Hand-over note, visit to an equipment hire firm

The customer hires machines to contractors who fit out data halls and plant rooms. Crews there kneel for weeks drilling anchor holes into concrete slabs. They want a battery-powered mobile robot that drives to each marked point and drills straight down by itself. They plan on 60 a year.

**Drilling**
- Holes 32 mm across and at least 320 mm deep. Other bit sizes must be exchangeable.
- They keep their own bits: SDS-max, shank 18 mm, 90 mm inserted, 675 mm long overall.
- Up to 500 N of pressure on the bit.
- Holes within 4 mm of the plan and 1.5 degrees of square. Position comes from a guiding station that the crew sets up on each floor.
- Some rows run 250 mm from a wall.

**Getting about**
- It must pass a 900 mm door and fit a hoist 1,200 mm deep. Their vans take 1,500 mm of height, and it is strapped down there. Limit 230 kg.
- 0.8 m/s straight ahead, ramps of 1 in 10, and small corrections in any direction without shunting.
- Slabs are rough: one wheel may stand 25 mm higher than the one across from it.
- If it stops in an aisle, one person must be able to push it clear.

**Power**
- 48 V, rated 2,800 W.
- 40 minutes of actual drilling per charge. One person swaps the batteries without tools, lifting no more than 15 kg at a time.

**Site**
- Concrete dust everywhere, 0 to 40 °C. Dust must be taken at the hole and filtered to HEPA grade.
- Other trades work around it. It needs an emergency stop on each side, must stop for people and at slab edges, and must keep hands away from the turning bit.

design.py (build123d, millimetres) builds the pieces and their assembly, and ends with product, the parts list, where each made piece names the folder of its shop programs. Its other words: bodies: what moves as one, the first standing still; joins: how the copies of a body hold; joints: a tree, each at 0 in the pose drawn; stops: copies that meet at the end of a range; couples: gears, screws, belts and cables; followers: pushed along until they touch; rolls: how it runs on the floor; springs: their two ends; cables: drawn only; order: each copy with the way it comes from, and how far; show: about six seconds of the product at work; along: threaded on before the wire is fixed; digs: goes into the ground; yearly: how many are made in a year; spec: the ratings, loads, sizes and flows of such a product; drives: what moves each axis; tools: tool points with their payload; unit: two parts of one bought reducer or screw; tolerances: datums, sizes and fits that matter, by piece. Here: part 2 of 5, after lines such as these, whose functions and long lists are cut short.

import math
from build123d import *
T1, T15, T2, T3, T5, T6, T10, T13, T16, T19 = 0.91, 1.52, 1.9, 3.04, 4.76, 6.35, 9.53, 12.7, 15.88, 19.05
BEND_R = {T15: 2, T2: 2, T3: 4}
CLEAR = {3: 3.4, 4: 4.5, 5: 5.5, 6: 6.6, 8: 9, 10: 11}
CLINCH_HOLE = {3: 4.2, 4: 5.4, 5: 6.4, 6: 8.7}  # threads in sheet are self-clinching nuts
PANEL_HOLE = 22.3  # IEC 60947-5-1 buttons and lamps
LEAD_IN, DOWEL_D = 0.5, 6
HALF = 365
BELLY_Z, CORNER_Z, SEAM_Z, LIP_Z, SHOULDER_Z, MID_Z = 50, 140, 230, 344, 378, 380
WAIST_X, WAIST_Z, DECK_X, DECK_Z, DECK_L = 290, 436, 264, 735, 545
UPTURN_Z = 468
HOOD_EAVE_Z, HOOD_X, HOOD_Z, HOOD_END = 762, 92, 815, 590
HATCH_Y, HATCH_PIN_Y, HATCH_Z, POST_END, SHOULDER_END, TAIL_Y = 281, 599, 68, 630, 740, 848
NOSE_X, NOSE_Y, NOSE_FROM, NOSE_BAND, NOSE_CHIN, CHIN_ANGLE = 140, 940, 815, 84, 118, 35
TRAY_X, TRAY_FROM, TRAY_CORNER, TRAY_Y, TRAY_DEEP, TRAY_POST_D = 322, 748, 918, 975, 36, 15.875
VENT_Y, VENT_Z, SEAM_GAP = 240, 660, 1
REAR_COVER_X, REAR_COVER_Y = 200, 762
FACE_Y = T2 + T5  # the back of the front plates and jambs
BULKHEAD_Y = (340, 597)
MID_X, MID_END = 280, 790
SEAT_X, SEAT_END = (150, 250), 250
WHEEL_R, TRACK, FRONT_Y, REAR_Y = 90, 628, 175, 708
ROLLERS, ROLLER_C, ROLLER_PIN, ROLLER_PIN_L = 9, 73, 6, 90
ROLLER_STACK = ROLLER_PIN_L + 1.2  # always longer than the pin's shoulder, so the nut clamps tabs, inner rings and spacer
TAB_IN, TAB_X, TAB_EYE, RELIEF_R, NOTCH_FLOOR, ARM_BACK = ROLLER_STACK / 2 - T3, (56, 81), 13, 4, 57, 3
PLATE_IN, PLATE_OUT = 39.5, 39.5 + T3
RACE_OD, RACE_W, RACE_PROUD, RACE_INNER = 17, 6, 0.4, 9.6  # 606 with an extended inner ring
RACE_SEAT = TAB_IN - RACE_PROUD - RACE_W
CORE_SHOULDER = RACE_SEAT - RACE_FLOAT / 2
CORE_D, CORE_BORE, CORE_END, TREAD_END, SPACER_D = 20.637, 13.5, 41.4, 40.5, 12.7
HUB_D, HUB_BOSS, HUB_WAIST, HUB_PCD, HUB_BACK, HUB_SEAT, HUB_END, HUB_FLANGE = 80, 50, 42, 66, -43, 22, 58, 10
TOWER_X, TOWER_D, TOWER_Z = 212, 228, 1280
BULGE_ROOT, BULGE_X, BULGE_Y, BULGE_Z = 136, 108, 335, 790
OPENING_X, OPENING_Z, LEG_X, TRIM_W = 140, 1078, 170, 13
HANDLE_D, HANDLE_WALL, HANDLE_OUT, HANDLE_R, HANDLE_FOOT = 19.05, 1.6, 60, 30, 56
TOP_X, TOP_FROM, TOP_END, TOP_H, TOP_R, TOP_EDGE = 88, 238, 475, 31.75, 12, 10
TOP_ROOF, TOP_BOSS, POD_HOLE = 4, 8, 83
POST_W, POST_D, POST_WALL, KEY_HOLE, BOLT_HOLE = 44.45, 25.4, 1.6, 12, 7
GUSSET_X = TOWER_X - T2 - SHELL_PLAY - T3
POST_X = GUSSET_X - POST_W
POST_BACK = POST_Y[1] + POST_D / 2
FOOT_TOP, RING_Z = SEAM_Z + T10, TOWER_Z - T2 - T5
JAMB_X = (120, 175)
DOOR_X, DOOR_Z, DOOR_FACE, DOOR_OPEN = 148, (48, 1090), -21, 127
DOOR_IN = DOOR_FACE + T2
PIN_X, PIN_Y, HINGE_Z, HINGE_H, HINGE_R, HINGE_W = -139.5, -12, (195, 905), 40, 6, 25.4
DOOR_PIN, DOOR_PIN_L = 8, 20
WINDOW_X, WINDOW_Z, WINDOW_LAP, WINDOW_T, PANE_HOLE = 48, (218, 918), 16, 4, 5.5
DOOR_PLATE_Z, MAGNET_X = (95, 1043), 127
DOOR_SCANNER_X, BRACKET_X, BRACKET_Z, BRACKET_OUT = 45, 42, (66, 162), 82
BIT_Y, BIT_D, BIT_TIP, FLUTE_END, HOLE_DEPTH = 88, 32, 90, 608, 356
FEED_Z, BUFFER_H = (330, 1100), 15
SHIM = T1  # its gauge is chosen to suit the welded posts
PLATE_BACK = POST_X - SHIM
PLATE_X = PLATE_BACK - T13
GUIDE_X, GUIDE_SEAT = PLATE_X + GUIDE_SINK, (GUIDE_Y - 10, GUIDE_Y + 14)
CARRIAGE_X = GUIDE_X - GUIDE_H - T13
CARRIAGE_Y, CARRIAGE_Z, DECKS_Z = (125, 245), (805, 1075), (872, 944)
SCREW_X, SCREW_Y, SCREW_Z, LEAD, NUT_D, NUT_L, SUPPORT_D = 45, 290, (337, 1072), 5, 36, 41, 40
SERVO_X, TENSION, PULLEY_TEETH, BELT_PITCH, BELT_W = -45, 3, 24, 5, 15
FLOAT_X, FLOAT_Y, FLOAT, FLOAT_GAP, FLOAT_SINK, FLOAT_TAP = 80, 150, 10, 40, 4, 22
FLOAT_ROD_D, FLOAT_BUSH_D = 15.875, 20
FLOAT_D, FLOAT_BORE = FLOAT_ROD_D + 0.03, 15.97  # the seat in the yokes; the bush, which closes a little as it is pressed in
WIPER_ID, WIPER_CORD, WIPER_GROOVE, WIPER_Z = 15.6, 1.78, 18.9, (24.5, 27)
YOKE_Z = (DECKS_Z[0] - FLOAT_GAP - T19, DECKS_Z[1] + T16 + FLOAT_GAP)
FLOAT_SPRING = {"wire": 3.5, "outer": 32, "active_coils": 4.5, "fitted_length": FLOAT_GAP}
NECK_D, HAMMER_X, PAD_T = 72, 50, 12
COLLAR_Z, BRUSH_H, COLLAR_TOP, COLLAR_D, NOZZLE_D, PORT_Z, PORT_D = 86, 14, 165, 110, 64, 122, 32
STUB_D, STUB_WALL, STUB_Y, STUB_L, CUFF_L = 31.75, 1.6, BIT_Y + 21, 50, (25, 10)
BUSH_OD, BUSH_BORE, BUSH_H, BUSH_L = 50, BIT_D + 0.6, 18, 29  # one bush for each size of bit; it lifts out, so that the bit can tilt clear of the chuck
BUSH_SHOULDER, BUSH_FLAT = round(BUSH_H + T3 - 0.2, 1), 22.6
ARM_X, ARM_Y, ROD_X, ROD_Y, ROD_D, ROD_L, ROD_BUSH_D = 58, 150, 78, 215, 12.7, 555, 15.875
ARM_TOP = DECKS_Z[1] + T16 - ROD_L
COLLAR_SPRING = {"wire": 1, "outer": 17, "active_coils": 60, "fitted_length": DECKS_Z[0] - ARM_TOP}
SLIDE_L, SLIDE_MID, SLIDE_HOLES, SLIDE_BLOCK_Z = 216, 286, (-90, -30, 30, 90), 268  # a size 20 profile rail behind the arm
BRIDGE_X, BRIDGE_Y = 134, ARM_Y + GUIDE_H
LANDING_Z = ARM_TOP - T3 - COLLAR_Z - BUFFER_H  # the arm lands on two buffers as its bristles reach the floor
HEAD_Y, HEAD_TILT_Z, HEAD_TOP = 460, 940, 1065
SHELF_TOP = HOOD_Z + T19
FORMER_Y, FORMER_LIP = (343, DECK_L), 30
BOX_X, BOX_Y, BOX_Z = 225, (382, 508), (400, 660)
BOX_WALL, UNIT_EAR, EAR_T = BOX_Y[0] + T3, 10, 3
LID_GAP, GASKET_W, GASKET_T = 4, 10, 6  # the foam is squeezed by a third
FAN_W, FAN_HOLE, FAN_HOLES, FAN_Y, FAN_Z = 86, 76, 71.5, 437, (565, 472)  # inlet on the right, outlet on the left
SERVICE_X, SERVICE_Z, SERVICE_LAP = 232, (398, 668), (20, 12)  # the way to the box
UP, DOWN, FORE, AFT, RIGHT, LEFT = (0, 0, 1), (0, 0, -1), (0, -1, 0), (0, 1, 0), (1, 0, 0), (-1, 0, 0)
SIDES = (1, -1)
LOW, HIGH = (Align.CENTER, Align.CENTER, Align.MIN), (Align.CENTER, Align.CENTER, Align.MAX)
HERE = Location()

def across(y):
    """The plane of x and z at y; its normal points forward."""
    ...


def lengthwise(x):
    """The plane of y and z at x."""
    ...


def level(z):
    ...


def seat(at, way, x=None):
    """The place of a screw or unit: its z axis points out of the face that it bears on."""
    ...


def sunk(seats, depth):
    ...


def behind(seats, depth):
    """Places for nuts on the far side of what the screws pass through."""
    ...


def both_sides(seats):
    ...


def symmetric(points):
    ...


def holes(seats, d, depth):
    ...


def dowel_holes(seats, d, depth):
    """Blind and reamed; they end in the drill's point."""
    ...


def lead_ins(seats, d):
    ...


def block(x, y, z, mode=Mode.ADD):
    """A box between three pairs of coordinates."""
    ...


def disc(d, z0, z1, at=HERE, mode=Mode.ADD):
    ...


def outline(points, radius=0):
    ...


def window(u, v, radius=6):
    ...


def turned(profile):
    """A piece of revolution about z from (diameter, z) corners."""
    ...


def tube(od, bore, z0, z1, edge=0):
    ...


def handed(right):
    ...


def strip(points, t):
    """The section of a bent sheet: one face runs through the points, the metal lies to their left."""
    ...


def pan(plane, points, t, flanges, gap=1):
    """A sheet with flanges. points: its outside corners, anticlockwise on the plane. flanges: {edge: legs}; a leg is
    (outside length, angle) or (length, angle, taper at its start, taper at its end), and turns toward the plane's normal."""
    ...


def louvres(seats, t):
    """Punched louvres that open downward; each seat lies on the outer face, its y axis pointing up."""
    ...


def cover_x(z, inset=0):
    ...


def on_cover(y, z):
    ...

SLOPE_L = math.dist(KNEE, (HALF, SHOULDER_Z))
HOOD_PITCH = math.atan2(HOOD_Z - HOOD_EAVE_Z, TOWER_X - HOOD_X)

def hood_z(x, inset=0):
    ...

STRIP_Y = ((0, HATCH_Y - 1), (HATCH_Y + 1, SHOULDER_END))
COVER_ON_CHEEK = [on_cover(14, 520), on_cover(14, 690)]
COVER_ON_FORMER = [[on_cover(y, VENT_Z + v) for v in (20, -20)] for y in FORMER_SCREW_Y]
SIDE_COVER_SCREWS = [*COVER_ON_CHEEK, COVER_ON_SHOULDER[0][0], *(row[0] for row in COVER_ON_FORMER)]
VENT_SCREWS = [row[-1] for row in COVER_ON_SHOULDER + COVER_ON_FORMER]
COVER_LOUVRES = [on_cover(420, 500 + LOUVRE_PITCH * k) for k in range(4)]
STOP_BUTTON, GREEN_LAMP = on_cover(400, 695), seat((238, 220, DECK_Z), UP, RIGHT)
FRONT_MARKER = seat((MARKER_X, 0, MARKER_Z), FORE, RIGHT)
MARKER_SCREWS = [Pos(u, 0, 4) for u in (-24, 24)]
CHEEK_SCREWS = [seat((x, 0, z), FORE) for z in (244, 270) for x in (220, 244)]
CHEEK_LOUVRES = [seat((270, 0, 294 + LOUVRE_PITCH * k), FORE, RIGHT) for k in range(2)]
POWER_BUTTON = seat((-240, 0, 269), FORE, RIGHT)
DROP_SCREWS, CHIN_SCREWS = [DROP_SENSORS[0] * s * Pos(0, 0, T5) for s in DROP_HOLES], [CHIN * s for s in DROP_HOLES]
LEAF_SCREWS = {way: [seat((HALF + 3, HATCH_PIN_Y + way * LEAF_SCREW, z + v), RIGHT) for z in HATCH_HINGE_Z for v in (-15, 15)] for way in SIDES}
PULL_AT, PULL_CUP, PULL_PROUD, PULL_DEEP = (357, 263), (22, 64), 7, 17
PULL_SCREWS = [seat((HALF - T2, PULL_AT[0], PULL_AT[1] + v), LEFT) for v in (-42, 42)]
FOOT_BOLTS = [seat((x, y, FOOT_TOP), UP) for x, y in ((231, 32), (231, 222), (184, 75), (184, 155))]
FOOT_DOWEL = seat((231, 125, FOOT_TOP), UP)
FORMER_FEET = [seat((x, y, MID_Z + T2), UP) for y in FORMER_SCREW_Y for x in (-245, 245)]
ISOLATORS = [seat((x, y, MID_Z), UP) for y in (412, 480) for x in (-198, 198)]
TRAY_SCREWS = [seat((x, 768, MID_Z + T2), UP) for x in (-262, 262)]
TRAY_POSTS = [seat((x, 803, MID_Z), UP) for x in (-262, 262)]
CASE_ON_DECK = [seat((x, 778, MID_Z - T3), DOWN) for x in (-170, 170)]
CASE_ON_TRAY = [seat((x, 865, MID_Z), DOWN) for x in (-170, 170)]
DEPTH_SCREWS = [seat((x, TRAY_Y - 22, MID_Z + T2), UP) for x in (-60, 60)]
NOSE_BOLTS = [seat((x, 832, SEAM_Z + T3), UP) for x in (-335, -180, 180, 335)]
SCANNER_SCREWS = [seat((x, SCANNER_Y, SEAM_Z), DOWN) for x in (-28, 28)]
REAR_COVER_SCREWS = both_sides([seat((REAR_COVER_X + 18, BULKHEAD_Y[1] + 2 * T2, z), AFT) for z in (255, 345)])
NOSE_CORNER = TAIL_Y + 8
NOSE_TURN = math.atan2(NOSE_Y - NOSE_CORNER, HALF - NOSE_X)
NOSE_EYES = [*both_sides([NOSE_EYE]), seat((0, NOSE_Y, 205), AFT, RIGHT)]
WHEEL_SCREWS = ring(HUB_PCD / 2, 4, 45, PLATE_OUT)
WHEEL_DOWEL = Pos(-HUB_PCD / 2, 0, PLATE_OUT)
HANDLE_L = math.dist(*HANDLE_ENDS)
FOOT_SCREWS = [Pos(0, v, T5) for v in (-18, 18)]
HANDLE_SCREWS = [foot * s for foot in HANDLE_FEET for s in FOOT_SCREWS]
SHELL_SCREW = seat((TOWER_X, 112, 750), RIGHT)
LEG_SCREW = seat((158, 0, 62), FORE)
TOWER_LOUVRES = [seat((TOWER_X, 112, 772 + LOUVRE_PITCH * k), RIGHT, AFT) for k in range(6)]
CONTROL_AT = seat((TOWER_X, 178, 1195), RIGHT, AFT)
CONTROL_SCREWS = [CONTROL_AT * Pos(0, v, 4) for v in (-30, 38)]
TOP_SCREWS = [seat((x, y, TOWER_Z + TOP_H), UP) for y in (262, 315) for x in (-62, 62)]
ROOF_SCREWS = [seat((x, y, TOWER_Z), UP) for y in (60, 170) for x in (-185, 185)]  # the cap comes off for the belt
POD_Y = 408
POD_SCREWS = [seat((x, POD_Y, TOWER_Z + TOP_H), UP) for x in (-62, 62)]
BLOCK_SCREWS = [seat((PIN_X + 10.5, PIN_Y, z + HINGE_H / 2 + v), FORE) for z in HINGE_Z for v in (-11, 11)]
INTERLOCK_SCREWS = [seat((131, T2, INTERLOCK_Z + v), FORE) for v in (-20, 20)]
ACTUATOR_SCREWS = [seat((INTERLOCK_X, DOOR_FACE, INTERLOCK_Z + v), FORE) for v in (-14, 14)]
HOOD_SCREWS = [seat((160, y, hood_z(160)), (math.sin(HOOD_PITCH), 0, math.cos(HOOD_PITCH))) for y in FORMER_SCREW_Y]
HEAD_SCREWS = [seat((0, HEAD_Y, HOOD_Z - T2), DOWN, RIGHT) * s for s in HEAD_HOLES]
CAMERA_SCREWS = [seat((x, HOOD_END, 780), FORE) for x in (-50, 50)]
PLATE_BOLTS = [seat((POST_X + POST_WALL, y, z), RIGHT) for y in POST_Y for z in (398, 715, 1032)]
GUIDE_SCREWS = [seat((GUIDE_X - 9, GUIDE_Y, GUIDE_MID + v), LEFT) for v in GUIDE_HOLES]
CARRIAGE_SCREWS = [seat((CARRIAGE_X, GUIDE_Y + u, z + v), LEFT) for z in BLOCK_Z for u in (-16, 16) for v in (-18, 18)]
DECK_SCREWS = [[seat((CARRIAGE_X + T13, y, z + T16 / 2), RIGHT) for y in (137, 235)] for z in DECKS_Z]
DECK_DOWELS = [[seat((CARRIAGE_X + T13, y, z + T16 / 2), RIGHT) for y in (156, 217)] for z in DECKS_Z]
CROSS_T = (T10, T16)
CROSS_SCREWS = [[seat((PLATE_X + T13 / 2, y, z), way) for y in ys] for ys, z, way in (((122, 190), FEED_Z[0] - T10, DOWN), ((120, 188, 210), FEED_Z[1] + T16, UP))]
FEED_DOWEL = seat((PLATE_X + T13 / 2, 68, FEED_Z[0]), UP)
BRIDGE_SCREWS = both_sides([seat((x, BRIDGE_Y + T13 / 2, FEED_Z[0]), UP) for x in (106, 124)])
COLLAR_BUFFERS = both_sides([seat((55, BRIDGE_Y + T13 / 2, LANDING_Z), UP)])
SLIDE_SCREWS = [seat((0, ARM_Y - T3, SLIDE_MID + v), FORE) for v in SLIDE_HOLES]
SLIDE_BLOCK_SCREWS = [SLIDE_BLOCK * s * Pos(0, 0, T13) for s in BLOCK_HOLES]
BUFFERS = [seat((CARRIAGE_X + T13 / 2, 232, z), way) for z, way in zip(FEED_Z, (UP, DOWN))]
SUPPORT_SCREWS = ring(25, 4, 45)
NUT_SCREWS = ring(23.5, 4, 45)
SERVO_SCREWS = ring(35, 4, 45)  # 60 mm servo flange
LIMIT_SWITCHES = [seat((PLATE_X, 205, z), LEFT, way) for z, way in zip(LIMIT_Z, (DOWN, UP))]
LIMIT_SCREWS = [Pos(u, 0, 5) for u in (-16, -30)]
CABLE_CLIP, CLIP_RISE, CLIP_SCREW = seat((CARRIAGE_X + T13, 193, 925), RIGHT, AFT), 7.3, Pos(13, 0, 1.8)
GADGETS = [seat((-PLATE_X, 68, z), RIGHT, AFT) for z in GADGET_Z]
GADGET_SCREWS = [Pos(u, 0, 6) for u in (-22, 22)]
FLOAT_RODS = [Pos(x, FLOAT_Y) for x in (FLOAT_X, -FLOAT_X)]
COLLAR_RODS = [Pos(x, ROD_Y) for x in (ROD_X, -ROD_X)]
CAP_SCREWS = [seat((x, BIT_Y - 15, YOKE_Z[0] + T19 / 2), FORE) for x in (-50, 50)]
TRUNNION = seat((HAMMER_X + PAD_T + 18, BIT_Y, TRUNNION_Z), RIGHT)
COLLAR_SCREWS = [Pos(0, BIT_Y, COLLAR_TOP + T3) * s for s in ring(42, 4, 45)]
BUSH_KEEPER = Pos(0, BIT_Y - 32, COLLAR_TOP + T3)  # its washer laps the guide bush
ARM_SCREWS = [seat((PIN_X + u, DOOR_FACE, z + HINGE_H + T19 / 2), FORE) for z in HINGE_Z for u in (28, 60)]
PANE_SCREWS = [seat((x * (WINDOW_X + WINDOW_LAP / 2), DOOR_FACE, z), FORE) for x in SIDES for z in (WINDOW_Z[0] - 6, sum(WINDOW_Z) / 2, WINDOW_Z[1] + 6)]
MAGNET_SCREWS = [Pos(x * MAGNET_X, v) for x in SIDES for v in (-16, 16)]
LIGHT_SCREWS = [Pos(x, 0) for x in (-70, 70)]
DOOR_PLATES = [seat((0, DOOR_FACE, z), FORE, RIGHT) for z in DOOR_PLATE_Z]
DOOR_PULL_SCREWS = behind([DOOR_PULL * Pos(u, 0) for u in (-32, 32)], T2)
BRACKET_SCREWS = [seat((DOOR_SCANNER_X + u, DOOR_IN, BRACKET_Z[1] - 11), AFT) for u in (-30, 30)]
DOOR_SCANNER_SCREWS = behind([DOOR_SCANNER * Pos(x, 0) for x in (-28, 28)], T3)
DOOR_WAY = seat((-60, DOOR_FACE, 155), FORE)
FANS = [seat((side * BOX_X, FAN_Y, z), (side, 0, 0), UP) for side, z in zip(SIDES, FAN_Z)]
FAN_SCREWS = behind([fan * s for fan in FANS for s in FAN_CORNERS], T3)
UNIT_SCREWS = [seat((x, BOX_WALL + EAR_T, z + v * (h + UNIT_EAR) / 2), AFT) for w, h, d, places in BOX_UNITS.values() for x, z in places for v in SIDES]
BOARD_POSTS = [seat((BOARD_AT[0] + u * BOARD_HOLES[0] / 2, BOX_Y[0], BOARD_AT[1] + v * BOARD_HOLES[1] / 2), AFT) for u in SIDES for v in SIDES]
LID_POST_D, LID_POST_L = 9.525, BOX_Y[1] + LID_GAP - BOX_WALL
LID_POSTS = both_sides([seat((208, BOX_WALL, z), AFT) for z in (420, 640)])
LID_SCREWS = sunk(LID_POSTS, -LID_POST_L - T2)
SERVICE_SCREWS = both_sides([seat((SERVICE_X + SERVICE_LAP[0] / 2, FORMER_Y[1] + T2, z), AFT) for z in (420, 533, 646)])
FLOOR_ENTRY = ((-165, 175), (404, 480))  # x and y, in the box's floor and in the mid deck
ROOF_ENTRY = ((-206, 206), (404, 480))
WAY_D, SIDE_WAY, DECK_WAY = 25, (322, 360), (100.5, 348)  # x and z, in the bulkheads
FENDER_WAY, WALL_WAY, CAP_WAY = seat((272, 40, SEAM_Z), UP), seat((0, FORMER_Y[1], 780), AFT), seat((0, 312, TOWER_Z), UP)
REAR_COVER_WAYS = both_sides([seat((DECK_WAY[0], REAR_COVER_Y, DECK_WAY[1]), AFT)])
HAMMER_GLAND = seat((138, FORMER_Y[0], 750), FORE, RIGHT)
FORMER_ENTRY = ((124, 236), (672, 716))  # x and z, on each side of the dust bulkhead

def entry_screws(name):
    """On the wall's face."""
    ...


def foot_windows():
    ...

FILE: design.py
def wheel_plate(hand):
    face, step = ROLLER_STACK / 2 / math.sqrt(2), 2 * math.pi / ROLLERS
    corner, setback = 2 * face - PLATE_OUT, (BEND_R[T3] + T3) * math.tan(math.pi / 8)
    root, reach = corner - setback, (PLATE_OUT - face) * math.sqrt(2) - setback
    (inner, outer), r = TAB_X, TAB_EYE / 2
    next_arm = lambda x: (x * math.sin(step) - ARM_BACK) / math.cos(step)
    slit = inner - 2 * RELIEF_R
    eye = seat((ROLLER_C, face, face), (0, 1, 1), RIGHT)
    with BuildSketch() as notch:
        Polygon((slit, root), (WHEEL_R, root), (WHEEL_R, next_arm(WHEEL_R)), (NOTCH_FLOOR, next_arm(NOTCH_FLOOR)), (slit, root + RELIEF_R), align=None)
        fillet([v for v in notch.vertices() if v.X < NOTCH_FLOOR + 1 and v.Y > root + 1], RELIEF_R)
        with Locations((inner - RELIEF_R, root)):  # a round relief, for the tab's root is loaded at every turn
            Circle(RELIEF_R)
    with BuildPart() as tab:
        with BuildSketch(lengthwise(inner)):
            add(strip([(corner + (setback + 1) / math.sqrt(2), PLATE_OUT - (setback + 1) / math.sqrt(2)), (corner, PLATE_OUT), (root - 1, PLATE_OUT)], T3))
        extrude(amount=outer - inner)
        with BuildSketch(Plane(eye)):
            Polygon((inner - ROLLER_C, 1 - reach), (outer - ROLLER_C, 1 - reach), (r, 0), (-0.8 * r, 0.6 * r), align=None)
            Circle(r)
            Circle(ROLLER_PIN / 2 + 0.1, mode=Mode.SUBTRACT)
        extrude(amount=-T3)
    with BuildPart() as plate:
        with BuildSketch(level(PLATE_IN)):
            Circle(math.hypot(outer, root))
            Circle(HUB_BOSS / 2 + 0.15, mode=Mode.SUBTRACT)
            with PolarLocations(0, ROLLERS):
                add(notch.sketch, mode=Mode.SUBTRACT)
        extrude(amount=T3)
        with PolarLocations(0, ROLLERS):
            add(tab.part)
        holes(WHEEL_SCREWS, CLEAR[5], T3)
        holes([WHEEL_DOWEL], DOWEL_D + 0.03, T3)
        if hand < 0:
            mirror(about=Plane.XZ, mode=Mode.REPLACE)
    return plate.part


def make_right_hand_plate():
    return wheel_plate(1)


def make_left_hand_plate():
    return wheel_plate(-1)


def make_roller_core():
    tight = RACE_OD - 0.01
    end = [(CORE_BORE, CORE_SHOULDER), (tight, CORE_SHOULDER), (tight, CORE_END - 0.3), (tight + 0.6, CORE_END), (CORE_D, CORE_END)]
    return turned([*end, *((d, -z) for d, z in reversed(end))])


def make_roller_spacer():
    bore, half = ROLLER_PIN + 0.3, RACE_SEAT - RACE_PROUD  # its belly centres it in the core for the pin
    end = [(bore, half), (RACE_INNER, half), (RACE_INNER, half - 2), (SPACER_D, half - 4)]
    return turned([*end, *((d, -z) for d, z in reversed(end))])


def make_roller_tread():
    half = math.pi / ROLLERS  # each roller keeps the wheel's outline round over its share of a turn
    middle, end = WHEEL_R - ROLLER_C, math.hypot(1, math.tan(half) / math.sqrt(2)) * (WHEEL_R * math.cos(half) - ROLLER_C)
    with BuildPart() as tread:
        with BuildSketch(Plane.XZ):
            with BuildLine():
                ThreePointArc((end, -TREAD_END), (middle, 0), (end, TREAD_END))
                Polyline((end, TREAD_END), (CORE_D / 2, TREAD_END), (CORE_D / 2, -TREAD_END), (end, -TREAD_END))
            make_face()
        revolve(axis=Axis.Z)
    return tread.part


# ======================================================================== Tower frame: one steel weldment
def make_tower_foot():
    with BuildPart() as foot:
        with BuildSketch(level(SEAM_Z)):
            add(window((SEAT_X[0] + 4, SEAT_X[1]), (FACE_Y, SEAT_END - 8), 0))
            add(foot_windows(), mode=Mode.SUBTRACT)
        extrude(amount=T10)
        holes(FOOT_BOLTS, CLEAR[10], T10)
        holes([FOOT_DOWEL], 8.03, T10)
    return foot.part


def make_tower_post():
    with BuildPart() as post:
        with BuildSketch(level(FOOT_TOP)):
            RectangleRounded(POST_W, POST_D, 2 * POST_WALL)
            RectangleRounded(POST_W - 2 * POST_WALL, POST_D - 2 * POST_WALL, POST_WALL, mode=Mode.SUBTRACT)
        extrude(amount=RING_Z - FOOT_TOP)
        heights = [s.position.Z for s in PLATE_BOLTS[:3]]
        holes([seat((POST_W / 2, 0, z), RIGHT) for z in heights], KEY_HOLE, POST_WALL)
        holes([seat((-POST_W / 2, 0, z), LEFT) for z in heights], BOLT_HOLE, POST_WALL)
    return post.part


def make_door_jamb():
    with BuildPart() as jamb:
        with BuildSketch(across(FACE_Y)):
            add(window(JAMB_X, (BELLY_Z, OPENING_Z + 20), 0))
            with Locations(*[(151, 365 + 205 * k) for k in range(4)]):
                SlotOverall(180, 20, rotation=90, mode=Mode.SUBTRACT)
            with Locations((151, 148)):
                SlotOverall(130, 20, rotation=90, mode=Mode.SUBTRACT)
        extrude(amount=T5)
        holes([LEG_SCREW], 4, 10)
        holes([seat((-s.position.X, T2, s.position.Z), FORE) for s in BLOCK_SCREWS], 5, T5)
        holes(INTERLOCK_SCREWS, CLEAR[4], T5)
    return jamb.part


def make_tower_gusset():
    with BuildPart() as gusset:
        with BuildSketch(lengthwise(GUSSET_X)):
            add(window((FACE_Y + 2 * POST_WALL, POST_BACK - 2 * POST_WALL), (DECK_Z + 3, RING_Z), 0))
            add(window((45, 185), (764, 960), 12), mode=Mode.SUBTRACT)
            add(outline([(95, 985), (185, 985), (185, 1145), (145, 1145), (145, 1190), (80, 1190), (80, 1255), (40, 1255), (40, 1050), (95, 1050)], 10), mode=Mode.SUBTRACT)
        extrude(amount=T3)
        holes(HANDLE_SCREWS, CLINCH_HOLE[5], 14)
        holes([SHELL_SCREW, *CONTROL_SCREWS], CLINCH_HOLE[4], 12)
        holes([CONTROL_AT], 14, 12)
        holes([Pos(TOWER_X - POST_X, 0, 0) * s for s in PLATE_BOLTS[2::3]], KEY_HOLE, 10)
    return gusset.part


def make_right_feed_ledge():
    """The feed stands on it: the rail plate in front, on a dowel, and the lower cross plate behind."""
    front, rear, clear = FEED_Z[0], FEED_Z[0] - T10, FEED_Z[0] - T10 - 9
    with BuildPart() as ledge:
        with BuildSketch(lengthwise(POST_X - T13)):
            Polygon((FACE_Y, clear - 14), (POST_BACK, clear - 14), (POST_BACK, rear), (204, rear), (200, clear), (106, clear), (102, front), (FACE_Y, front), align=None)
        extrude(amount=T13)
        dowel_holes([FEED_DOWEL], DOWEL_D, 13)
    return ledge.part


def make_left_feed_ledge():
    return handed(make_right_feed_ledge())


def make_shim():
    """One leaf for both posts of a side; it is slid in from behind and stands on the ledge."""
    with BuildPart() as leaf:
        with BuildSketch(lengthwise(PLATE_BACK)):
            add(window((FACE_Y + 2, POST_BACK), FEED_Z, 3))
            add(window((FACE_Y + POST_D + 2, POST_BACK - POST_D - 2), (FEED_Z[0] + 22, FEED_Z[1] - 22), 10), mode=Mode.SUBTRACT)
        extrude(amount=SHIM)
        holes(PLATE_BOLTS, BOLT_HOLE, 5)
    return leaf.part


def make_tower_ring():
    with BuildPart() as top:
        with BuildSketch(level(RING_Z)):
            Polygon(*symmetric([(TOWER_X - T2 - 1, FACE_Y - 2), (TOWER_X - T2 - 1, POST_BACK + 2), (BULGE_ROOT - 6, POST_BACK + 2), (BULGE_X - 4, BULGE_Y - 5),
                                (17, BULGE_Y - 5), (17, BULGE_Y - 40)]), align=None)
            add(window((-158, 158), (28, 200), 15), mode=Mode.SUBTRACT)
            add(outline(symmetric([(108, 218), (96, 296), (78, 296), (78, 246), (42, 246), (42, 278)]), 6), mode=Mode.SUBTRACT)
        extrude(amount=T5)
        holes(TOP_SCREWS, 5, 50)
        holes(ROOF_SCREWS, 4, 10)
    return top.part


# ======================================================================== Feed
def rail_plate(left):
    front, rear = 35, GUIDE_SEAT[0] - 11
    truss = [[(front, 740), (rear, 740), (front, 897)], [(rear, 770), (rear, 1052), (front + 4, 912)], [(front, 928), (rear - 3, 1076), (front, 1076)]]
    with BuildPart() as plate:
        with BuildSketch(lengthwise(PLATE_X)):
            add(window((FACE_Y + 2, POST_BACK), FEED_Z, 0))
            for z in ((368, 440), (480, 620), (660, 725)):
                add(window((front, rear), z, 10), mode=Mode.SUBTRACT)
            for z in ((410, 685), (745, 1020)):
                add(window((186, 212), z, 10), mode=Mode.SUBTRACT)
            for corners in truss:
                add(outline(corners, 7), mode=Mode.SUBTRACT)
        extrude(amount=T13)
        block((PLATE_X, GUIDE_X), GUIDE_SEAT, FEED_Z, Mode.SUBTRACT)  # the rail lies against the front shoulder
        holes(GUIDE_SCREWS, 5, 30)
        holes(PLATE_BOLTS, 6, 20)
        holes([s for row, t in zip(CROSS_SCREWS, CROSS_T) for s in sunk(row, t)], 6, 18)
        dowel_holes(behind([FEED_DOWEL], 0), DOWEL_D + 0.03, 11)
        if left:
            holes([seat((PLATE_X, g.position.Y + s.position.X, g.position.Z), LEFT) for g in GADGETS for s in GADGET_SCREWS], 4, T13)
        else:
            holes([switch * s for switch in LIMIT_SWITCHES for s in LIMIT_SCREWS], 4, 20)
    return plate.part


def make_right_rail_plate():
    return rail_plate(False)


def make_left_rail_plate():
    return handed(rail_plate(True))


def cross_plate(z, end, inside):
    with BuildPart() as plate:
        with BuildSketch(level(z)):
            add(outline(symmetric([*inside, (PLATE_BACK - 0.5, 108), (PLATE_BACK - 0.5, POST_BACK), (BULGE_ROOT - 8, POST_BACK), (BULGE_X - 4, SCREW_Y + 33)]), 7))
        extrude(amount=CROSS_T[end])
        holes(both_sides(CROSS_SCREWS[end]), CLEAR[6], CROSS_T[end])
        holes(both_sides(BUFFERS[end : end + 1]), 6, CROSS_T[end])
    return plate.part


def make_lower_cross_plate():
    top = Pos(SCREW_X, SCREW_Y, FEED_Z[0])
    with BuildPart() as plate:
        add(cross_plate(FEED_Z[0] - T10, 0, [(60, 258), (96, 238), (96, 108)]))
        holes([top], SUPPORT_D, T10)
        lead_ins([top], SUPPORT_D)
        holes(BRIDGE_SCREWS, CLEAR[6], T10)
        holes([top * s for s in SUPPORT_SCREWS], 5, T10)
    return plate.part


def make_upper_cross_plate():
    top, servo = (Pos(x, SCREW_Y, FEED_Z[1] + T16) for x in (SCREW_X, SERVO_X))
    with BuildPart() as plate:  # it takes the whole thrust, so it closes in on the hammer's motor
        add(cross_plate(FEED_Z[1], 1, [(51, 255), (51, 190), (130, 108)]))
        holes([top], SUPPORT_D, T16)
        lead_ins(behind([top], T16), SUPPORT_D)
        holes([top * s for s in SUPPORT_SCREWS], 5, T16)
        with BuildSketch(level(FEED_Z[1])):  # the servo slides to tension the belt
            with Locations((SERVO_X, SCREW_Y)):
                SlotCenterToCenter(TENSION, 50.4)
            with Locations(*[tuple((servo * s).position)[:2] for s in SERVO_SCREWS]):
                SlotCenterToCenter(TENSION, CLEAR[5])
        extrude(amount=T16, mode=Mode.SUBTRACT)
    return plate.part


def make_carriage_side():
    with BuildPart() as side:
        with BuildSketch(lengthwise(CARRIAGE_X)):
            add(window(CARRIAGE_Y, CARRIAGE_Z, 5))
            for z in ((822, 860), (972, 1056)):
                add(window((186, 232), z, 8), mode=Mode.SUBTRACT)
        extrude(amount=T13)
        holes(CARRIAGE_SCREWS, CLEAR[5], T13)
        holes(DECK_SCREWS[0] + DECK_SCREWS[1], CLEAR[6], T13)
        holes(DECK_DOWELS[0] + DECK_DOWELS[1], DOWEL_D, T13)
        holes([CABLE_CLIP * CLIP_SCREW], 5, 20)
    return side.part


def make_carriage_deck():
    top = Pos(0, 0, T16)
    with BuildPart() as deck:
        with BuildSketch():
            add(outline(symmetric([(HAMMER_X + 6, 258), (HAMMER_X + 6, CARRIAGE_Y[0] + 2), (CARRIAGE_X, CARRIAGE_Y[0] + 2), (CARRIAGE_X, 252), (90, SCREW_Y + 28)]), 4))
        extrude(amount=T16)
        holes([top * s for s in FLOAT_RODS], FLOAT_BUSH_D, T16)
        holes([top * s for s in COLLAR_RODS], ROD_BUSH_D, T16)
        holes([Pos(SCREW_X, SCREW_Y, T16)], NUT_D + 0.02, T16)
        holes([Pos(SCREW_X, SCREW_Y, T16) * s for s in NUT_SCREWS], 6, T16)
        holes(both_sides([Pos(-T13, 0, -DECKS_Z[0]) * s for s in DECK_SCREWS[0]]), 6, 17)
        dowel_holes(both_sides([Pos(-T13, 0, -DECKS_Z[0]) * s for s in DECK_DOWELS[0]]), DOWEL_D + 0.03, 10)
        for seats, d in ((FLOAT_RODS, FLOAT_BUSH_D), (COLLAR_RODS, ROD_BUSH_D), ([Pos(SCREW_X, SCREW_Y)], NUT_D + 0.02)):
            lead_ins(behind(seats, 0), d)
    return deck.part


def make_float_bush():
    stop, tight = FLOAT_GAP - FLOAT, FLOAT_BUSH_D + 0.06  # its long end guides the spring and ends the float
    groove = [(FLOAT_BORE, WIPER_Z[1]), (WIPER_GROOVE, WIPER_Z[1]), (WIPER_GROOVE, WIPER_Z[0]), (FLOAT_BORE, WIPER_Z[0])]
    return turned([(FLOAT_BORE, -T16), (tight - 1, -T16), (tight, 1 - T16), (tight, 0), (23, 0), (23, stop - 1), (21, stop), (FLOAT_BORE, stop), *groove])


FLOAT_L = YOKE_Z[1] - YOKE_Z[0] - T19 + 2 * FLOAT_SINK


def make_float_rod():
    with BuildPart() as rod:
        add(tube(FLOAT_ROD_D, 0, 0, FLOAT_L, 0.6))
        holes([Pos(0, 0, FLOAT_L), Rot(180, 0, 0)], 8, FLOAT_TAP)
    return rod.part


def coil(spring):
    return tube(spring["outer"], spring["outer"] - 2 * spring["wire"], 0, spring["fitted_length"])


def make_lifting_spring():
    return coil(FLOAT_SPRING)


def make_thrust_spring():
    return coil(FLOAT_SPRING)


def make_collar_spring():
    return coil(COLLAR_SPRING)

# ======================================================================== Cradle
def make_neck_yoke():
    z, pad = YOKE_Z[0], FLOAT_X + 18
    with BuildPart() as yoke:
        with BuildSketch(level(z)):
            add(outline(symmetric([(60, BIT_Y + 1), (60, BIT_Y + 24), (pad, FLOAT_Y - 18), (pad, FLOAT_Y + 18), (58, FLOAT_Y + 18), (30, FLOAT_Y - 4)]), 4))
            with Locations((0, BIT_Y)):
                Circle(NECK_D / 2, mode=Mode.SUBTRACT)
        extrude(amount=T19)
        holes([Pos(0, 0, z + T19) * s for s in FLOAT_RODS], FLOAT_D, FLOAT_SINK)
        lead_ins([Pos(0, 0, z + T19) * s for s in FLOAT_RODS], FLOAT_D)
        holes([Pos(0, 0, z + T19) * s for s in FLOAT_RODS], CLEAR[8], T19)
        holes(sunk(CAP_SCREWS, 16), 6, 18)
    return yoke.part


def make_neck_cap():
    with BuildPart() as cap:
        with BuildSketch(level(YOKE_Z[0])):
            with Locations((0, BIT_Y)):
                Circle(NECK_D / 2 + 8)
            add(window((-60, 60), (BIT_Y - 15, BIT_Y + 1), 0))
            add(window((-70, 70), (BIT_Y - 1, BIT_Y + 50), 0), mode=Mode.SUBTRACT)
            with Locations((0, BIT_Y)):
                Circle(NECK_D / 2, mode=Mode.SUBTRACT)
        extrude(amount=T19)
        holes(CAP_SCREWS, CLEAR[6], 14)
    return cap.part


def make_upper_yoke():
    z, arm, pad = YOKE_Z[1], HAMMER_X + PAD_T, FLOAT_X + 18
    with BuildPart() as yoke:
        with BuildSketch(level(z)):
            add(outline(symmetric([(50, 24), (arm + 18, 46), (arm + 18, 116), (pad, FLOAT_Y - 18), (pad, FLOAT_Y + 18), (arm, FLOAT_Y + 18), (arm, 52), (45, 37)]), 4))
        extrude(amount=T19)
        under = [Pos(0, 0, z) * s * Rot(180, 0, 0) for s in FLOAT_RODS]
        holes(under, FLOAT_D, FLOAT_SINK)
        lead_ins(under, FLOAT_D)
        holes(under, CLEAR[8], T19)
        holes(both_sides([TRUNNION]), CLEAR[8], 18)
    return yoke.part


def make_trunnion_pad():
    return tube(62, CLEAR[8], 0, PAD_T, 2)


# ======================================================================== Dust collar
def make_collar_arm():
    with BuildPart() as arm:
        with BuildSketch(lengthwise(-ROD_X - 14)):
            add(strip([(BIT_Y - COLLAR_D / 2, COLLAR_TOP), (ARM_Y, COLLAR_TOP), (ARM_Y, ARM_TOP - T3), (ROD_Y + 16, ARM_TOP - T3)], T3))
        extrude(amount=2 * ROD_X + 28)
        for side in SIDES:
            block((side * ARM_X, side * 100), (0, ARM_Y + 1), (COLLAR_TOP - 1, ARM_TOP - 30), Mode.SUBTRACT)
        holes([Pos(0, BIT_Y, COLLAR_TOP + T3)], BUSH_OD + 1, T3)
        holes([BUSH_KEEPER], CLEAR[6], T3)
        holes(COLLAR_SCREWS, CLEAR[5], T3)
        holes(SLIDE_SCREWS, CLEAR[6], T3)
        holes([Pos(0, 0, ARM_TOP) * s for s in COLLAR_RODS], CLEAR[6], T3)
    return arm.part


def make_dust_collar():
    low, flange = COLLAR_Z + BRUSH_H, COLLAR_TOP - 22
    with BuildPart() as collar:
        add(turned([(44, low), (NOZZLE_D, low), (NOZZLE_D, flange), (COLLAR_D - 8, flange), (COLLAR_D, flange + 4), (COLLAR_D, COLLAR_TOP - 1), (COLLAR_D - 2, COLLAR_TOP),
                    (BUSH_OD + 1, COLLAR_TOP), (BUSH_OD, COLLAR_TOP - 0.5), (BUSH_OD, COLLAR_TOP - BUSH_H), (44, COLLAR_TOP - BUSH_H)]))
        holes([seat((0, NOZZLE_D / 2, PORT_Z), AFT)], PORT_D, NOZZLE_D / 2)
        holes([Pos(0, -BIT_Y, -T3) * s for s in COLLAR_SCREWS], 5, 15)
        holes([Pos(0, -BIT_Y, -T3) * BUSH_KEEPER], 6, 16)
    return collar.part


def make_guide_bush():
    slip = BUSH_OD - 0.05
    with BuildPart() as bush:
        add(turned([(BUSH_BORE, 0), (slip - 1, 0), (slip, 0.5), (slip, BUSH_L - 0.5), (slip - 1, BUSH_L), (BUSH_BORE + 4, BUSH_L), (BUSH_BORE, BUSH_L - 2)]))
        with BuildSketch(Plane.YZ):  # the keeper's washer lies in this step and stops it turning
            add(window((-BUSH_OD, -BUSH_FLAT), (BUSH_SHOULDER, 2 * BUSH_L), 0.75))
        extrude(amount=BUSH_OD, both=True, mode=Mode.SUBTRACT)
    return bush.part


def make_collar_bridge():
    """It hangs under the lower cross plate and carries the block that guides the collar's arm."""
    top, low = FEED_Z[0] - T10, SLIDE_BLOCK_Z - 28
    with BuildPart() as bridge:
        with BuildSketch(across(BRIDGE_Y + T13)) as shape:  # the arm's flange comes down into its notch
            Polygon(*symmetric([(40, low), (BRIDGE_X, low + 25), (BRIDGE_X, top), (98, top), (94, LANDING_Z)]), align=None)
            fillet([v for v in shape.vertices() if abs(v.Y - LANDING_Z) < 0.1], 5)
        extrude(amount=T13)
        holes(SLIDE_BLOCK_SCREWS, CLEAR[5], T13)
        holes(sunk(BRIDGE_SCREWS, T10), 6, 17)
        holes(COLLAR_BUFFERS, 4, 13)
    return bridge.part


def make_hose_stub():
    return tube(STUB_D, STUB_D - 2 * STUB_WALL, 0, STUB_L)  # takes the cuff of a 32 hose


def make_collar_rod():
    with BuildPart() as rod:
        add(tube(ROD_D, 0, 0, ROD_L, LEAD_IN))
        holes([Pos(0, 0, ROD_L), Rot(180, 0, 0)], 6, 18)
    return rod.part


# ======================================================================== Tower shell
SHELL_LOW, SHELL_TOP = DECK_Z + 0.5, TOWER_Z - T2


def make_tower_shell():
    with BuildPart() as shell:
        with BuildSketch(level(SHELL_LOW)):
            add(strip([(-TOWER_X, TOWER_D), (-TOWER_X, 0), (TOWER_X, 0), (TOWER_X, TOWER_D)], T2))
        extrude(amount=SHELL_TOP - SHELL_LOW)
        block((0.5 - LEG_X, LEG_X - 0.5), (0, T2), (BELLY_Z, SHELL_LOW))
        block((-OPENING_X, OPENING_X), (0, T2), (BELLY_Z, OPENING_Z), Mode.SUBTRACT)
        holes(both_sides(sunk(HANDLE_SCREWS, T5)), CLEAR[5], T2)
        holes(both_sides([SHELL_SCREW, LEG_SCREW]) + sunk(CONTROL_SCREWS, 4), CLEAR[4], T2)
        holes([CONTROL_AT], 14, T2)
        louvres(both_sides(TOWER_LOUVRES), T2)
    return shell.part


def make_opening_trim():
    with BuildPart() as trim:
        with BuildSketch(across(0)):
            add(window((-OPENING_X - TRIM_W, OPENING_X + TRIM_W), (BELLY_Z, OPENING_Z + TRIM_W), 0))
            add(window((-OPENING_X, OPENING_X), (0, OPENING_Z), 0), mode=Mode.SUBTRACT)
        extrude(amount=T1)
    return trim.part


def make_tower_back():
    with BuildPart() as back:
        with BuildSketch(level(BULGE_Z)):
            add(strip(symmetric([(TOWER_X - T2, TOWER_D), (BULGE_ROOT, TOWER_D), (BULGE_X, BULGE_Y)]), T2))
        extrude(amount=SHELL_TOP - BULGE_Z)
        for side in SIDES:
            block((side * (BULGE_ROOT + 14), side * (TOWER_X - T2)), (TOWER_D - T2, TOWER_D), (SHELL_LOW, BULGE_Z))
    return back.part


def make_tower_cap():
    with BuildPart() as cap:
        with BuildSketch(level(SHELL_TOP)):
            add(outline(symmetric([(TOWER_X, 0), (TOWER_X, TOWER_D), (BULGE_ROOT, TOWER_D), (BULGE_X, BULGE_Y)]), BEND_R[T2] + T2))
        extrude(amount=T2)
        holes(TOP_SCREWS, CLEAR[5], 50)
        holes(ROOF_SCREWS, CLEAR[4], T2)
        holes([CAP_WAY], WAY_D, T2)  # cable way
    return cap.part


def top_outline(inset=0):
    return window((inset - TOP_X, TOP_X - inset), (TOP_FROM + inset, TOP_END - inset), TOP_R - inset)


def top_pocket():
    """It lightens the plate between the screws and takes the sensor's cable."""
    screws, wide = [s.position for s in (TOP_SCREWS + POD_SCREWS)[1::2]], TOP_X - TOP_R
    narrow = screws[0].X - TOP_BOSS
    bays = [(x, s.Y + side * TOP_BOSS) for s in screws for side, widths in ((-1, (wide, narrow)), (1, (narrow, wide))) for x in widths]
    with BuildSketch() as pocket:
        Polygon(*symmetric([*bays[3:], (wide, TOP_END - TOP_R)]), align=None)
        fillet([v for v in pocket.vertices() if abs(v.X) > narrow + 1], 10)
        fillet([v for v in pocket.vertices() if abs(v.X) < narrow + 1], 5)
    return pocket.sketch


def make_top_plate():
    with BuildPart() as plate:
        with BuildSketch(level(TOWER_Z)):
            add(top_outline())
        extrude(amount=TOP_H)
        chamfer(plate.edges().group_by(Axis.Z)[-1], TOP_EDGE)
        with BuildSketch(level(TOWER_Z)):
            add(top_pocket())
        extrude(amount=TOP_H - TOP_ROOF, mode=Mode.SUBTRACT)
        holes(TOP_SCREWS + POD_SCREWS, CLEAR[5], TOP_H)
        holes([Pos(0, POD_Y, TOWER_Z + TOP_H)], POD_HOLE, TOP_ROOF)
    return plate.part


def make_handle():
    """Along x from one foot to the other, standing on z = 0."""
    with BuildPart() as handle:
        with BuildLine(Plane.XZ) as path:
            FilletPolyline((0, 1), (0, HANDLE_OUT), (HANDLE_L, HANDLE_OUT), (HANDLE_L, 1), radius=HANDLE_R)
        with BuildSketch(level(1)):
            Circle(HANDLE_D / 2)
            Circle(HANDLE_D / 2 - HANDLE_WALL, mode=Mode.SUBTRACT)
        sweep(path=path.wire())
    return handle.part


def make_handle_foot():
    with BuildPart() as foot:
        add(tube(HANDLE_FOOT, HANDLE_D + 0.25, 0, T5))
        holes(FOOT_SCREWS, CLEAR[5], T5)
    return foot.part


# ======================================================================== Door, drawn shut
def make_door():
    deep = -2 - DOOR_FACE
    plane = Plane(origin=(0, DOOR_FACE, 0), x_dir=LEFT, z_dir=AFT)
    corners = [(-DOOR_X, DOOR_Z[0]), (DOOR_X, DOOR_Z[0]), (DOOR_X, DOOR_Z[1]), (-DOOR_X, DOOR_Z[1])]
    with BuildPart() as door:
        add(pan(plane, corners, T2, {0: [(deep, 90)], 1: [(deep - 4, 90)], 2: [(deep, 90)], 3: [(deep, 90)]}))
        for z in HINGE_Z:
            block((-DOOR_X - 1, BEND_R[T2] + T2 - DOOR_X), (DOOR_FACE - 1, 0), (z - 3, z + HINGE_H + DOOR_PIN_L + 8), Mode.SUBTRACT)
        with BuildSketch(across(DOOR_IN)):
            add(window((-WINDOW_X, WINDOW_X), WINDOW_Z, 5))
        extrude(amount=T2, mode=Mode.SUBTRACT)
        holes(ARM_SCREWS, CLEAR[5], T2)
        holes(BRACKET_SCREWS, CLEAR[5], T2)
        holes(DOOR_PULL_SCREWS, CLEAR[4], T2)
        holes([DOOR_WAY], WAY_D, T2)
        holes(PANE_SCREWS + ACTUATOR_SCREWS + [p * s for p in DOOR_PLATES for s in MAGNET_SCREWS] + [DOOR_PLATES[0] * s for s in LIGHT_SCREWS], CLEAR[4], T2)
    return door.part


def pane(y, t):
    with BuildPart() as sheet:
        with BuildSketch(across(y + t)):
            add(window((-WINDOW_X - WINDOW_LAP, WINDOW_X + WINDOW_LAP), (WINDOW_Z[0] - WINDOW_LAP, WINDOW_Z[1] + WINDOW_LAP), 5))
        extrude(amount=t)
    return sheet.part


def make_window():
    with BuildPart() as glass:
        add(pane(DOOR_IN, WINDOW_T))
        holes(PANE_SCREWS, PANE_HOLE, 10)
    return glass.part


def make_window_frame():
    with BuildPart() as frame:
        add(pane(DOOR_IN + WINDOW_T, T2))
        with BuildSketch(across(0)):
            add(window((-WINDOW_X, WINDOW_X), WINDOW_Z, 5))
        extrude(amount=-DOOR_FACE, mode=Mode.SUBTRACT)
        holes(PANE_SCREWS, CLINCH_HOLE[4], 10)
    return frame.part


def make_door_plate():
    with BuildPart() as plate:
        with BuildSketch(level(-T2)):
            RectangleRounded(2 * MAGNET_X + 16, 76, 3)
            with GridLocations(40, 22, 5, 3):
                Circle(CLEAR[4] / 2 - 0.5, mode=Mode.SUBTRACT)
        extrude(amount=-T3)
        holes(MAGNET_SCREWS + LIGHT_SCREWS, CLEAR[4], 10)
    return plate.part


def make_scanner_bracket():
    with BuildPart() as bracket:
        with BuildSketch(lengthwise(DOOR_SCANNER_X - BRACKET_X)):
            add(strip([(DOOR_FACE - BRACKET_OUT, BRACKET_Z[0]), (DOOR_FACE, BRACKET_Z[0]), (DOOR_FACE, BRACKET_Z[1])], T3))
        extrude(amount=2 * BRACKET_X)
        holes(BRACKET_SCREWS, CLINCH_HOLE[5], T2 + T3)
        holes(DOOR_SCANNER_SCREWS, CLEAR[5], T3)
        holes(sunk([DOOR_PLATES[0] * LIGHT_SCREWS[1]], -T3), 10, T3)  # over the work light's screw
    return bracket.part


def make_hinge_block():
    """About its pin. The door's edge meets its left flank when it is wide open."""
    with BuildPart() as hinge:
        with BuildSketch():
            Circle(HINGE_R)
            Rectangle(HINGE_W - HINGE_R, T2 - PIN_Y, align=Align.MIN)
        extrude(amount=HINGE_H)
        holes([Pos(0, 0, HINGE_H)], 6, 15)
        holes([Pos(-PIN_X, -PIN_Y, -HINGE_Z[0]) * s for s in BLOCK_SCREWS[:2]], CLEAR[5], 20)
    return hinge.part


def make_hinge_arm():
    r = PIN_Y - DOOR_IN
    with BuildPart() as arm:
        with BuildSketch():
            Circle(r)
            Polygon((0, -r), (72, -r), (72, 4), (69, r), (0, r), align=None)
        extrude(amount=T19)
        holes([Pos(0, 0, T19)], DOOR_PIN + 0.03, T19)
        holes([Pos(-PIN_X, -PIN_Y, -HINGE_Z[0] - HINGE_H) * s for s in ARM_SCREWS[:2]], 5, 20)
    return arm.part


# ======================================================================== Covers
def cheek(screws):
    top, relief = DECK_Z - T2, WAIST_Z + 2
    corners = [(LEG_X, SEAM_Z + 0.5), (HALF, SEAM_Z + 0.5), (HALF, SHOULDER_Z), (cover_x(relief, 2 * T2 + BEND_R[T2]), relief), (cover_x(relief + 8, T2), relief + 8),
               (cover_x(top - 3, T2), top - 3), (TOWER_X + 36, top), (LEG_X, top)]
    with BuildPart() as plate:
        add(pan(Plane(origin=(0, 0, 0), x_dir=LEFT, z_dir=AFT), [(-x, z) for x, z in reversed(corners)], T2, {2: [(26, 90)]}))
        holes(screws, CLEAR[5], T2)
        holes(COVER_ON_CHEEK + [FRONT_MARKER * s for s in MARKER_SCREWS], CLINCH_HOLE[4], 8)
        holes([FRONT_MARKER], 8, T2)
        louvres(CHEEK_LOUVRES, T2)
    return plate.part


def make_right_cheek():
    return cheek(CHEEK_SCREWS)


def make_left_cheek():
    with BuildPart() as plate:
        add(handed(cheek(CHEEK_SCREWS[:2])))
        holes([POWER_BUTTON], PANEL_HOLE, T2)
    return plate.part


def make_right_side_cover():
    with BuildPart() as cover:
        with BuildSketch(across(DECK_L)):
            add(strip([(cover_x(WAIST_Z + 2), WAIST_Z + 2), (DECK_X, DECK_Z), (TOWER_X + 0.5, DECK_Z)], T2))
        extrude(amount=DECK_L)
        with Locations(on_cover(VENT_Y, VENT_Z)):
            Box(DECK_L, DECK_L, 4 * T2, align=(Align.MIN, Align.MAX, Align.CENTER), mode=Mode.SUBTRACT)
        holes(SIDE_COVER_SCREWS, CLEAR[4], T2)
        holes([STOP_BUTTON, GREEN_LAMP], PANEL_HOLE, T2)
    return cover.part


def make_left_side_cover():
    return handed(make_right_side_cover())


def make_right_vent_panel():
    """It comes off for the filter behind it."""
    with BuildPart() as panel:
        with BuildSketch(across(DECK_L)):
            add(strip([(cover_x(z), z) for z in (WAIST_Z + 2, VENT_Z - SEAM_GAP)], T2))
        extrude(amount=DECK_L - VENT_Y - SEAM_GAP)
        holes(VENT_SCREWS, CLEAR[4], T2)
        louvres(COVER_LOUVRES, T2)
    return panel.part


def make_left_vent_panel():
    return handed(make_right_vent_panel())


def make_rear_cover():
    """It closes the room for the hose and the cables under the extractor."""
    wall = BULKHEAD_Y[1] + T2
    with BuildPart() as cover:
        with BuildSketch(level(SEAM_Z + 1)):
            add(strip(symmetric([(REAR_COVER_X + 30, wall + T2), (REAR_COVER_X, wall + T2), (REAR_COVER_X, REAR_COVER_Y)]), T2))
        extrude(amount=MID_Z - T3 - SEAM_Z - 3)
        holes(REAR_COVER_SCREWS, CLEAR[4], T2)
        holes(REAR_COVER_WAYS, WAY_D, T2)
    return cover.part


def waist_strip(length):
    with BuildPart() as bright:
        Box(length, SLOPE_L - 4, T15, align=HIGH)
        holes([Pos(u * (length / 2 - 30), 0) for u in SIDES], CLEAR[4], T15)
    return bright.part


def make_front_waist_strip():
    return waist_strip(STRIP_Y[0][1] - STRIP_Y[0][0])


def make_rear_waist_strip():
    return waist_strip(STRIP_Y[1][1] - STRIP_Y[1][0])


def former(y):
    """A wall across the upper body, flanged to +y, that carries the side covers and the hood."""
    half = [(MID_X - 4, MID_Z), (MID_X - 4, UPTURN_Z + 8), (cover_x(UPTURN_Z + 14, T2), UPTURN_Z + 14), (cover_x(DECK_Z - 7, T2), DECK_Z - 7), (TOWER_X - 4, DECK_Z - 4),
            (TOWER_X - 4, hood_z(TOWER_X - 4, T2)), (HOOD_X + 4, hood_z(HOOD_X + 4, T2))]
    shift = Pos(0, y - FORMER_Y[0])
    with BuildPart() as wall:
        add(pan(Plane(origin=(0, y, 0), x_dir=LEFT, z_dir=AFT), symmetric(half), T2, {k: [(FORMER_LIP, 90)] for k in (2, 5, 7, 10, 13)}))
        holes([shift * s for s in both_sides(COVER_ON_FORMER[0])], CLINCH_HOLE[4], 6)
        holes([shift * s for s in both_sides(HOOD_SCREWS[:1])], CLINCH_HOLE[4], 6)
        holes([shift * s for s in FORMER_FEET[:2]], CLEAR[5], T2)
    return wall.part


def make_dust_bulkhead():
    with BuildPart() as wall:
        add(former(FORMER_Y[0]))
        with BuildSketch(across(FORMER_Y[0] + T2)):
            for side in SIDES:
                add(window([side * x for x in FORMER_ENTRY[0]], FORMER_ENTRY[1]))
        extrude(amount=T2, mode=Mode.SUBTRACT)
        holes([HAMMER_GLAND], 20.2, T2)  # M20 x 1.5 gland
        holes(entry_screws("Right bulkhead") + entry_screws("Left bulkhead"), CLINCH_HOLE[4], T2)
    return wall.part


def make_rear_wall():
    with BuildPart() as wall:
        add(former(-FORMER_Y[1]))
        with BuildSketch(across(T2 - FORMER_Y[1])):
            add(window((-SERVICE_X, SERVICE_X), SERVICE_Z, 3))
        extrude(amount=T2, mode=Mode.SUBTRACT)
        holes([Rot(0, 0, 180) * s for s in SERVICE_SCREWS], CLINCH_HOLE[4], 2 * T2)
        holes([Rot(0, 0, 180) * WALL_WAY], WAY_D, T2)  # cable way
    return wall.part


def make_service_panel():
    wide, high = SERVICE_X + SERVICE_LAP[0], (SERVICE_Z[0] - SERVICE_LAP[1], SERVICE_Z[1] + SERVICE_LAP[1])
    with BuildPart() as panel:
        with BuildSketch(across(FORMER_Y[1] + T2)):
            add(window((-wide, wide), high))
        extrude(amount=T2)
        holes(SERVICE_SCREWS, CLEAR[4], T2)
    return panel.part


def make_hood():
    front, step = TOWER_D + 1, BULGE_Y + 1
    along = lambda x: (x - HOOD_X) / math.cos(HOOD_PITCH)
    with BuildPart() as notch:  # round the tower's bulge, square to the slope
        with BuildSketch(Plane(origin=(HOOD_X, 0, HOOD_Z), x_dir=(math.cos(HOOD_PITCH), 0, -math.sin(HOOD_PITCH)), z_dir=(math.sin(HOOD_PITCH), 0, math.cos(HOOD_PITCH)))):
            Polygon((-5, front), (along(BULGE_ROOT + 3), front), (along(BULGE_X + 2), step), (-5, step), align=None)
        extrude(amount=2 * T2, both=True)
        mirror(about=Plane.YZ)
    with BuildPart() as hood:
        with BuildSketch(across(HOOD_END)):
            add(strip(symmetric([(TOWER_X, DECK_Z - 2), (TOWER_X, HOOD_EAVE_Z), (HOOD_X, HOOD_Z)]), T2))
        extrude(amount=HOOD_END - front)
        add(notch.part, mode=Mode.SUBTRACT)
        block((-HOOD_X, HOOD_X), (front, step), (BULGE_Z, HOOD_Z + 1), Mode.SUBTRACT)
        holes(both_sides(HOOD_SCREWS), CLEAR[4], T2)
        holes(HEAD_SCREWS, CLEAR[5], T2)
        holes([Pos(0, HEAD_Y, HOOD_Z)], 20, T2)
    return hood.part


def make_hood_end():
    with BuildPart() as end:
        with BuildSketch(across(HOOD_END + T2)):
            add(outline(symmetric([(TOWER_X, DECK_Z - 2), (TOWER_X, HOOD_EAVE_Z), (HOOD_X, HOOD_Z)]), BEND_R[T2] + T2))
        extrude(amount=T2)
        holes(CAMERA_SCREWS, CLEAR[4], T2)
        holes([seat((0, HOOD_END, 780), FORE)], 12, T2)
    return end.part


def make_head_shelf():
    with BuildPart() as shelf:
        with BuildSketch(level(HOOD_Z)):
            add(window((-HOOD_X + 6, HOOD_X - 6), (BULGE_Y + 5, DECK_L), 12))
        extrude(amount=T19)
        holes(sunk(HEAD_SCREWS, T2), CLEAR[5], T19)
        holes([Pos(0, HEAD_Y, SHELF_TOP)], 60.3, T19)  # takes the head's spigot
    return shelf.part


def make_hatch():
    with BuildPart() as hatch:
        with BuildSketch(lengthwise(HALF - T2)):
            add(window((HATCH_Y + 1.5, HATCH_PIN_Y - 2), (HATCH_Z + 1.5, LIP_Z - 1.5), 2))
        extrude(amount=T2)
        holes(LEAF_SCREWS[-1], CLINCH_HOLE[4], 10)
        holes(PULL_SCREWS, CLEAR[4], T2)
        with BuildSketch(lengthwise(HALF - T2)):
            with Locations(PULL_AT):
                RectangleRounded(PULL_CUP[0] + 0.6, PULL_CUP[1] + 0.6, 4)
        extrude(amount=T2, mode=Mode.SUBTRACT)
    return hatch.part


def make_nose():
    mitre = NOSE_CHIN * math.sin(math.radians(CHIN_ANGLE)) * math.tan(NOSE_TURN / 2)
    chin = lambda first, last: [(NOSE_BAND, 90), (NOSE_CHIN, CHIN_ANGLE, first, last)]
    with BuildPart() as nose:
        add(pan(Plane(origin=(0, 0, SEAM_Z + T3), x_dir=LEFT, z_dir=DOWN), symmetric([(HALF, NOSE_FROM), (HALF, NOSE_CORNER), (NOSE_X, NOSE_Y)]), T3,
                {1: chin(110, mitre), 2: chin(mitre, mitre), 3: chin(mitre, 110)}, 0.5))
        holes(NOSE_BOLTS + NOSE_EYES, CLEAR[8], T3)
        holes(SCANNER_SCREWS + CHIN_SCREWS, CLEAR[5], T3)
    return nose.part


def make_extractor_tray():
    with BuildPart() as tray:
        add(pan(Plane(origin=(0, 0, MID_Z + T2), x_dir=LEFT, z_dir=DOWN), symmetric([(TRAY_X, TRAY_FROM), (TRAY_X, TRAY_CORNER), (NOSE_X, TRAY_Y)]), T2,
                {k: [(TRAY_DEEP, 90)] for k in range(5)}, 0.5))
        block((-84, 84), (TRAY_Y - 3, TRAY_Y + 1), (MID_Z - TRAY_DEEP, MID_Z - 14), Mode.SUBTRACT)
        holes(TRAY_SCREWS + behind(TRAY_POSTS, 0) + CASE_ON_TRAY + sunk(CASE_ON_DECK, T3), CLEAR[6], T2)
        holes(DEPTH_SCREWS, CLEAR[4], T2)
    return tray.part


def make_tray_post():
    with BuildPart() as post:
        disc(TRAY_POST_D, SEAM_Z - MID_Z, 0)
        holes([HERE, Pos(0, 0, SEAM_Z - MID_Z) * Rot(180, 0, 0)], 6, 18)
    return post.part


# ======================================================================== Electronics box
def make_electronics_box():
    corners = [(-BOX_X, BOX_Z[0]), (BOX_X, BOX_Z[0]), (BOX_X, BOX_Z[1]), (-BOX_X, BOX_Z[1])]
    with BuildPart() as box:
        add(pan(Plane(origin=(0, BOX_Y[0], 0), x_dir=LEFT, z_dir=AFT), corners, T3, {k: [(BOX_Y[1] - BOX_Y[0], 90)] for k in range(4)}, 0.5))
        past_bend = (BOX_WALL + BEND_R[T3] + 2, BOX_Y[1])  # the walls widen to close the corners, which are then caulked
        for side in SIDES:
            block((side * (BOX_X - T3), side * BOX_X), past_bend, (BOX_Z[0] + T3 + 0.5, BOX_Z[1] - T3 - 0.5))
        for z, entry in ((BOX_Z[0], FLOOR_ENTRY), (BOX_Z[1] - T3, ROOF_ENTRY)):
            block((-BOX_X, BOX_X), past_bend, (z, z + T3))
            with BuildSketch(level(z)):
                add(window(*entry))
            extrude(amount=T3, mode=Mode.SUBTRACT)
        holes(sunk(UNIT_SCREWS, EAR_T), CLINCH_HOLE[4], T3)
        holes(sunk(BOARD_POSTS, -T3), CLINCH_HOLE[3], T3)
        holes(LID_POSTS + FAN_SCREWS, CLEAR[4], T3)
        holes(FANS, FAN_HOLE, T3)
        holes(entry_screws("Floor") + entry_screws("Roof"), CLINCH_HOLE[4], T3)
        holes(sunk(ISOLATORS, -25), CLEAR[6], 6)
    return box.part

def make_box_lid():
    corners = [(-BOX_X - T2, BOX_Z[0]), (BOX_X + T2, BOX_Z[0]), (BOX_X + T2, BOX_Z[1]), (-BOX_X - T2, BOX_Z[1])]
    with BuildPart() as lid:
        add(pan(across(BOX_Y[1] + LID_GAP + T2), corners, T2, {1: [(29, 90)], 3: [(29, 90)]}))
        holes(LID_SCREWS, CLEAR[4], T2)
    return lid.part


def make_lid_post():
    with BuildPart() as post:
        disc(LID_POST_D, 0, LID_POST_L)
        holes([Pos(0, 0, LID_POST_L), Rot(180, 0, 0)], 4, 12)
    return post.part
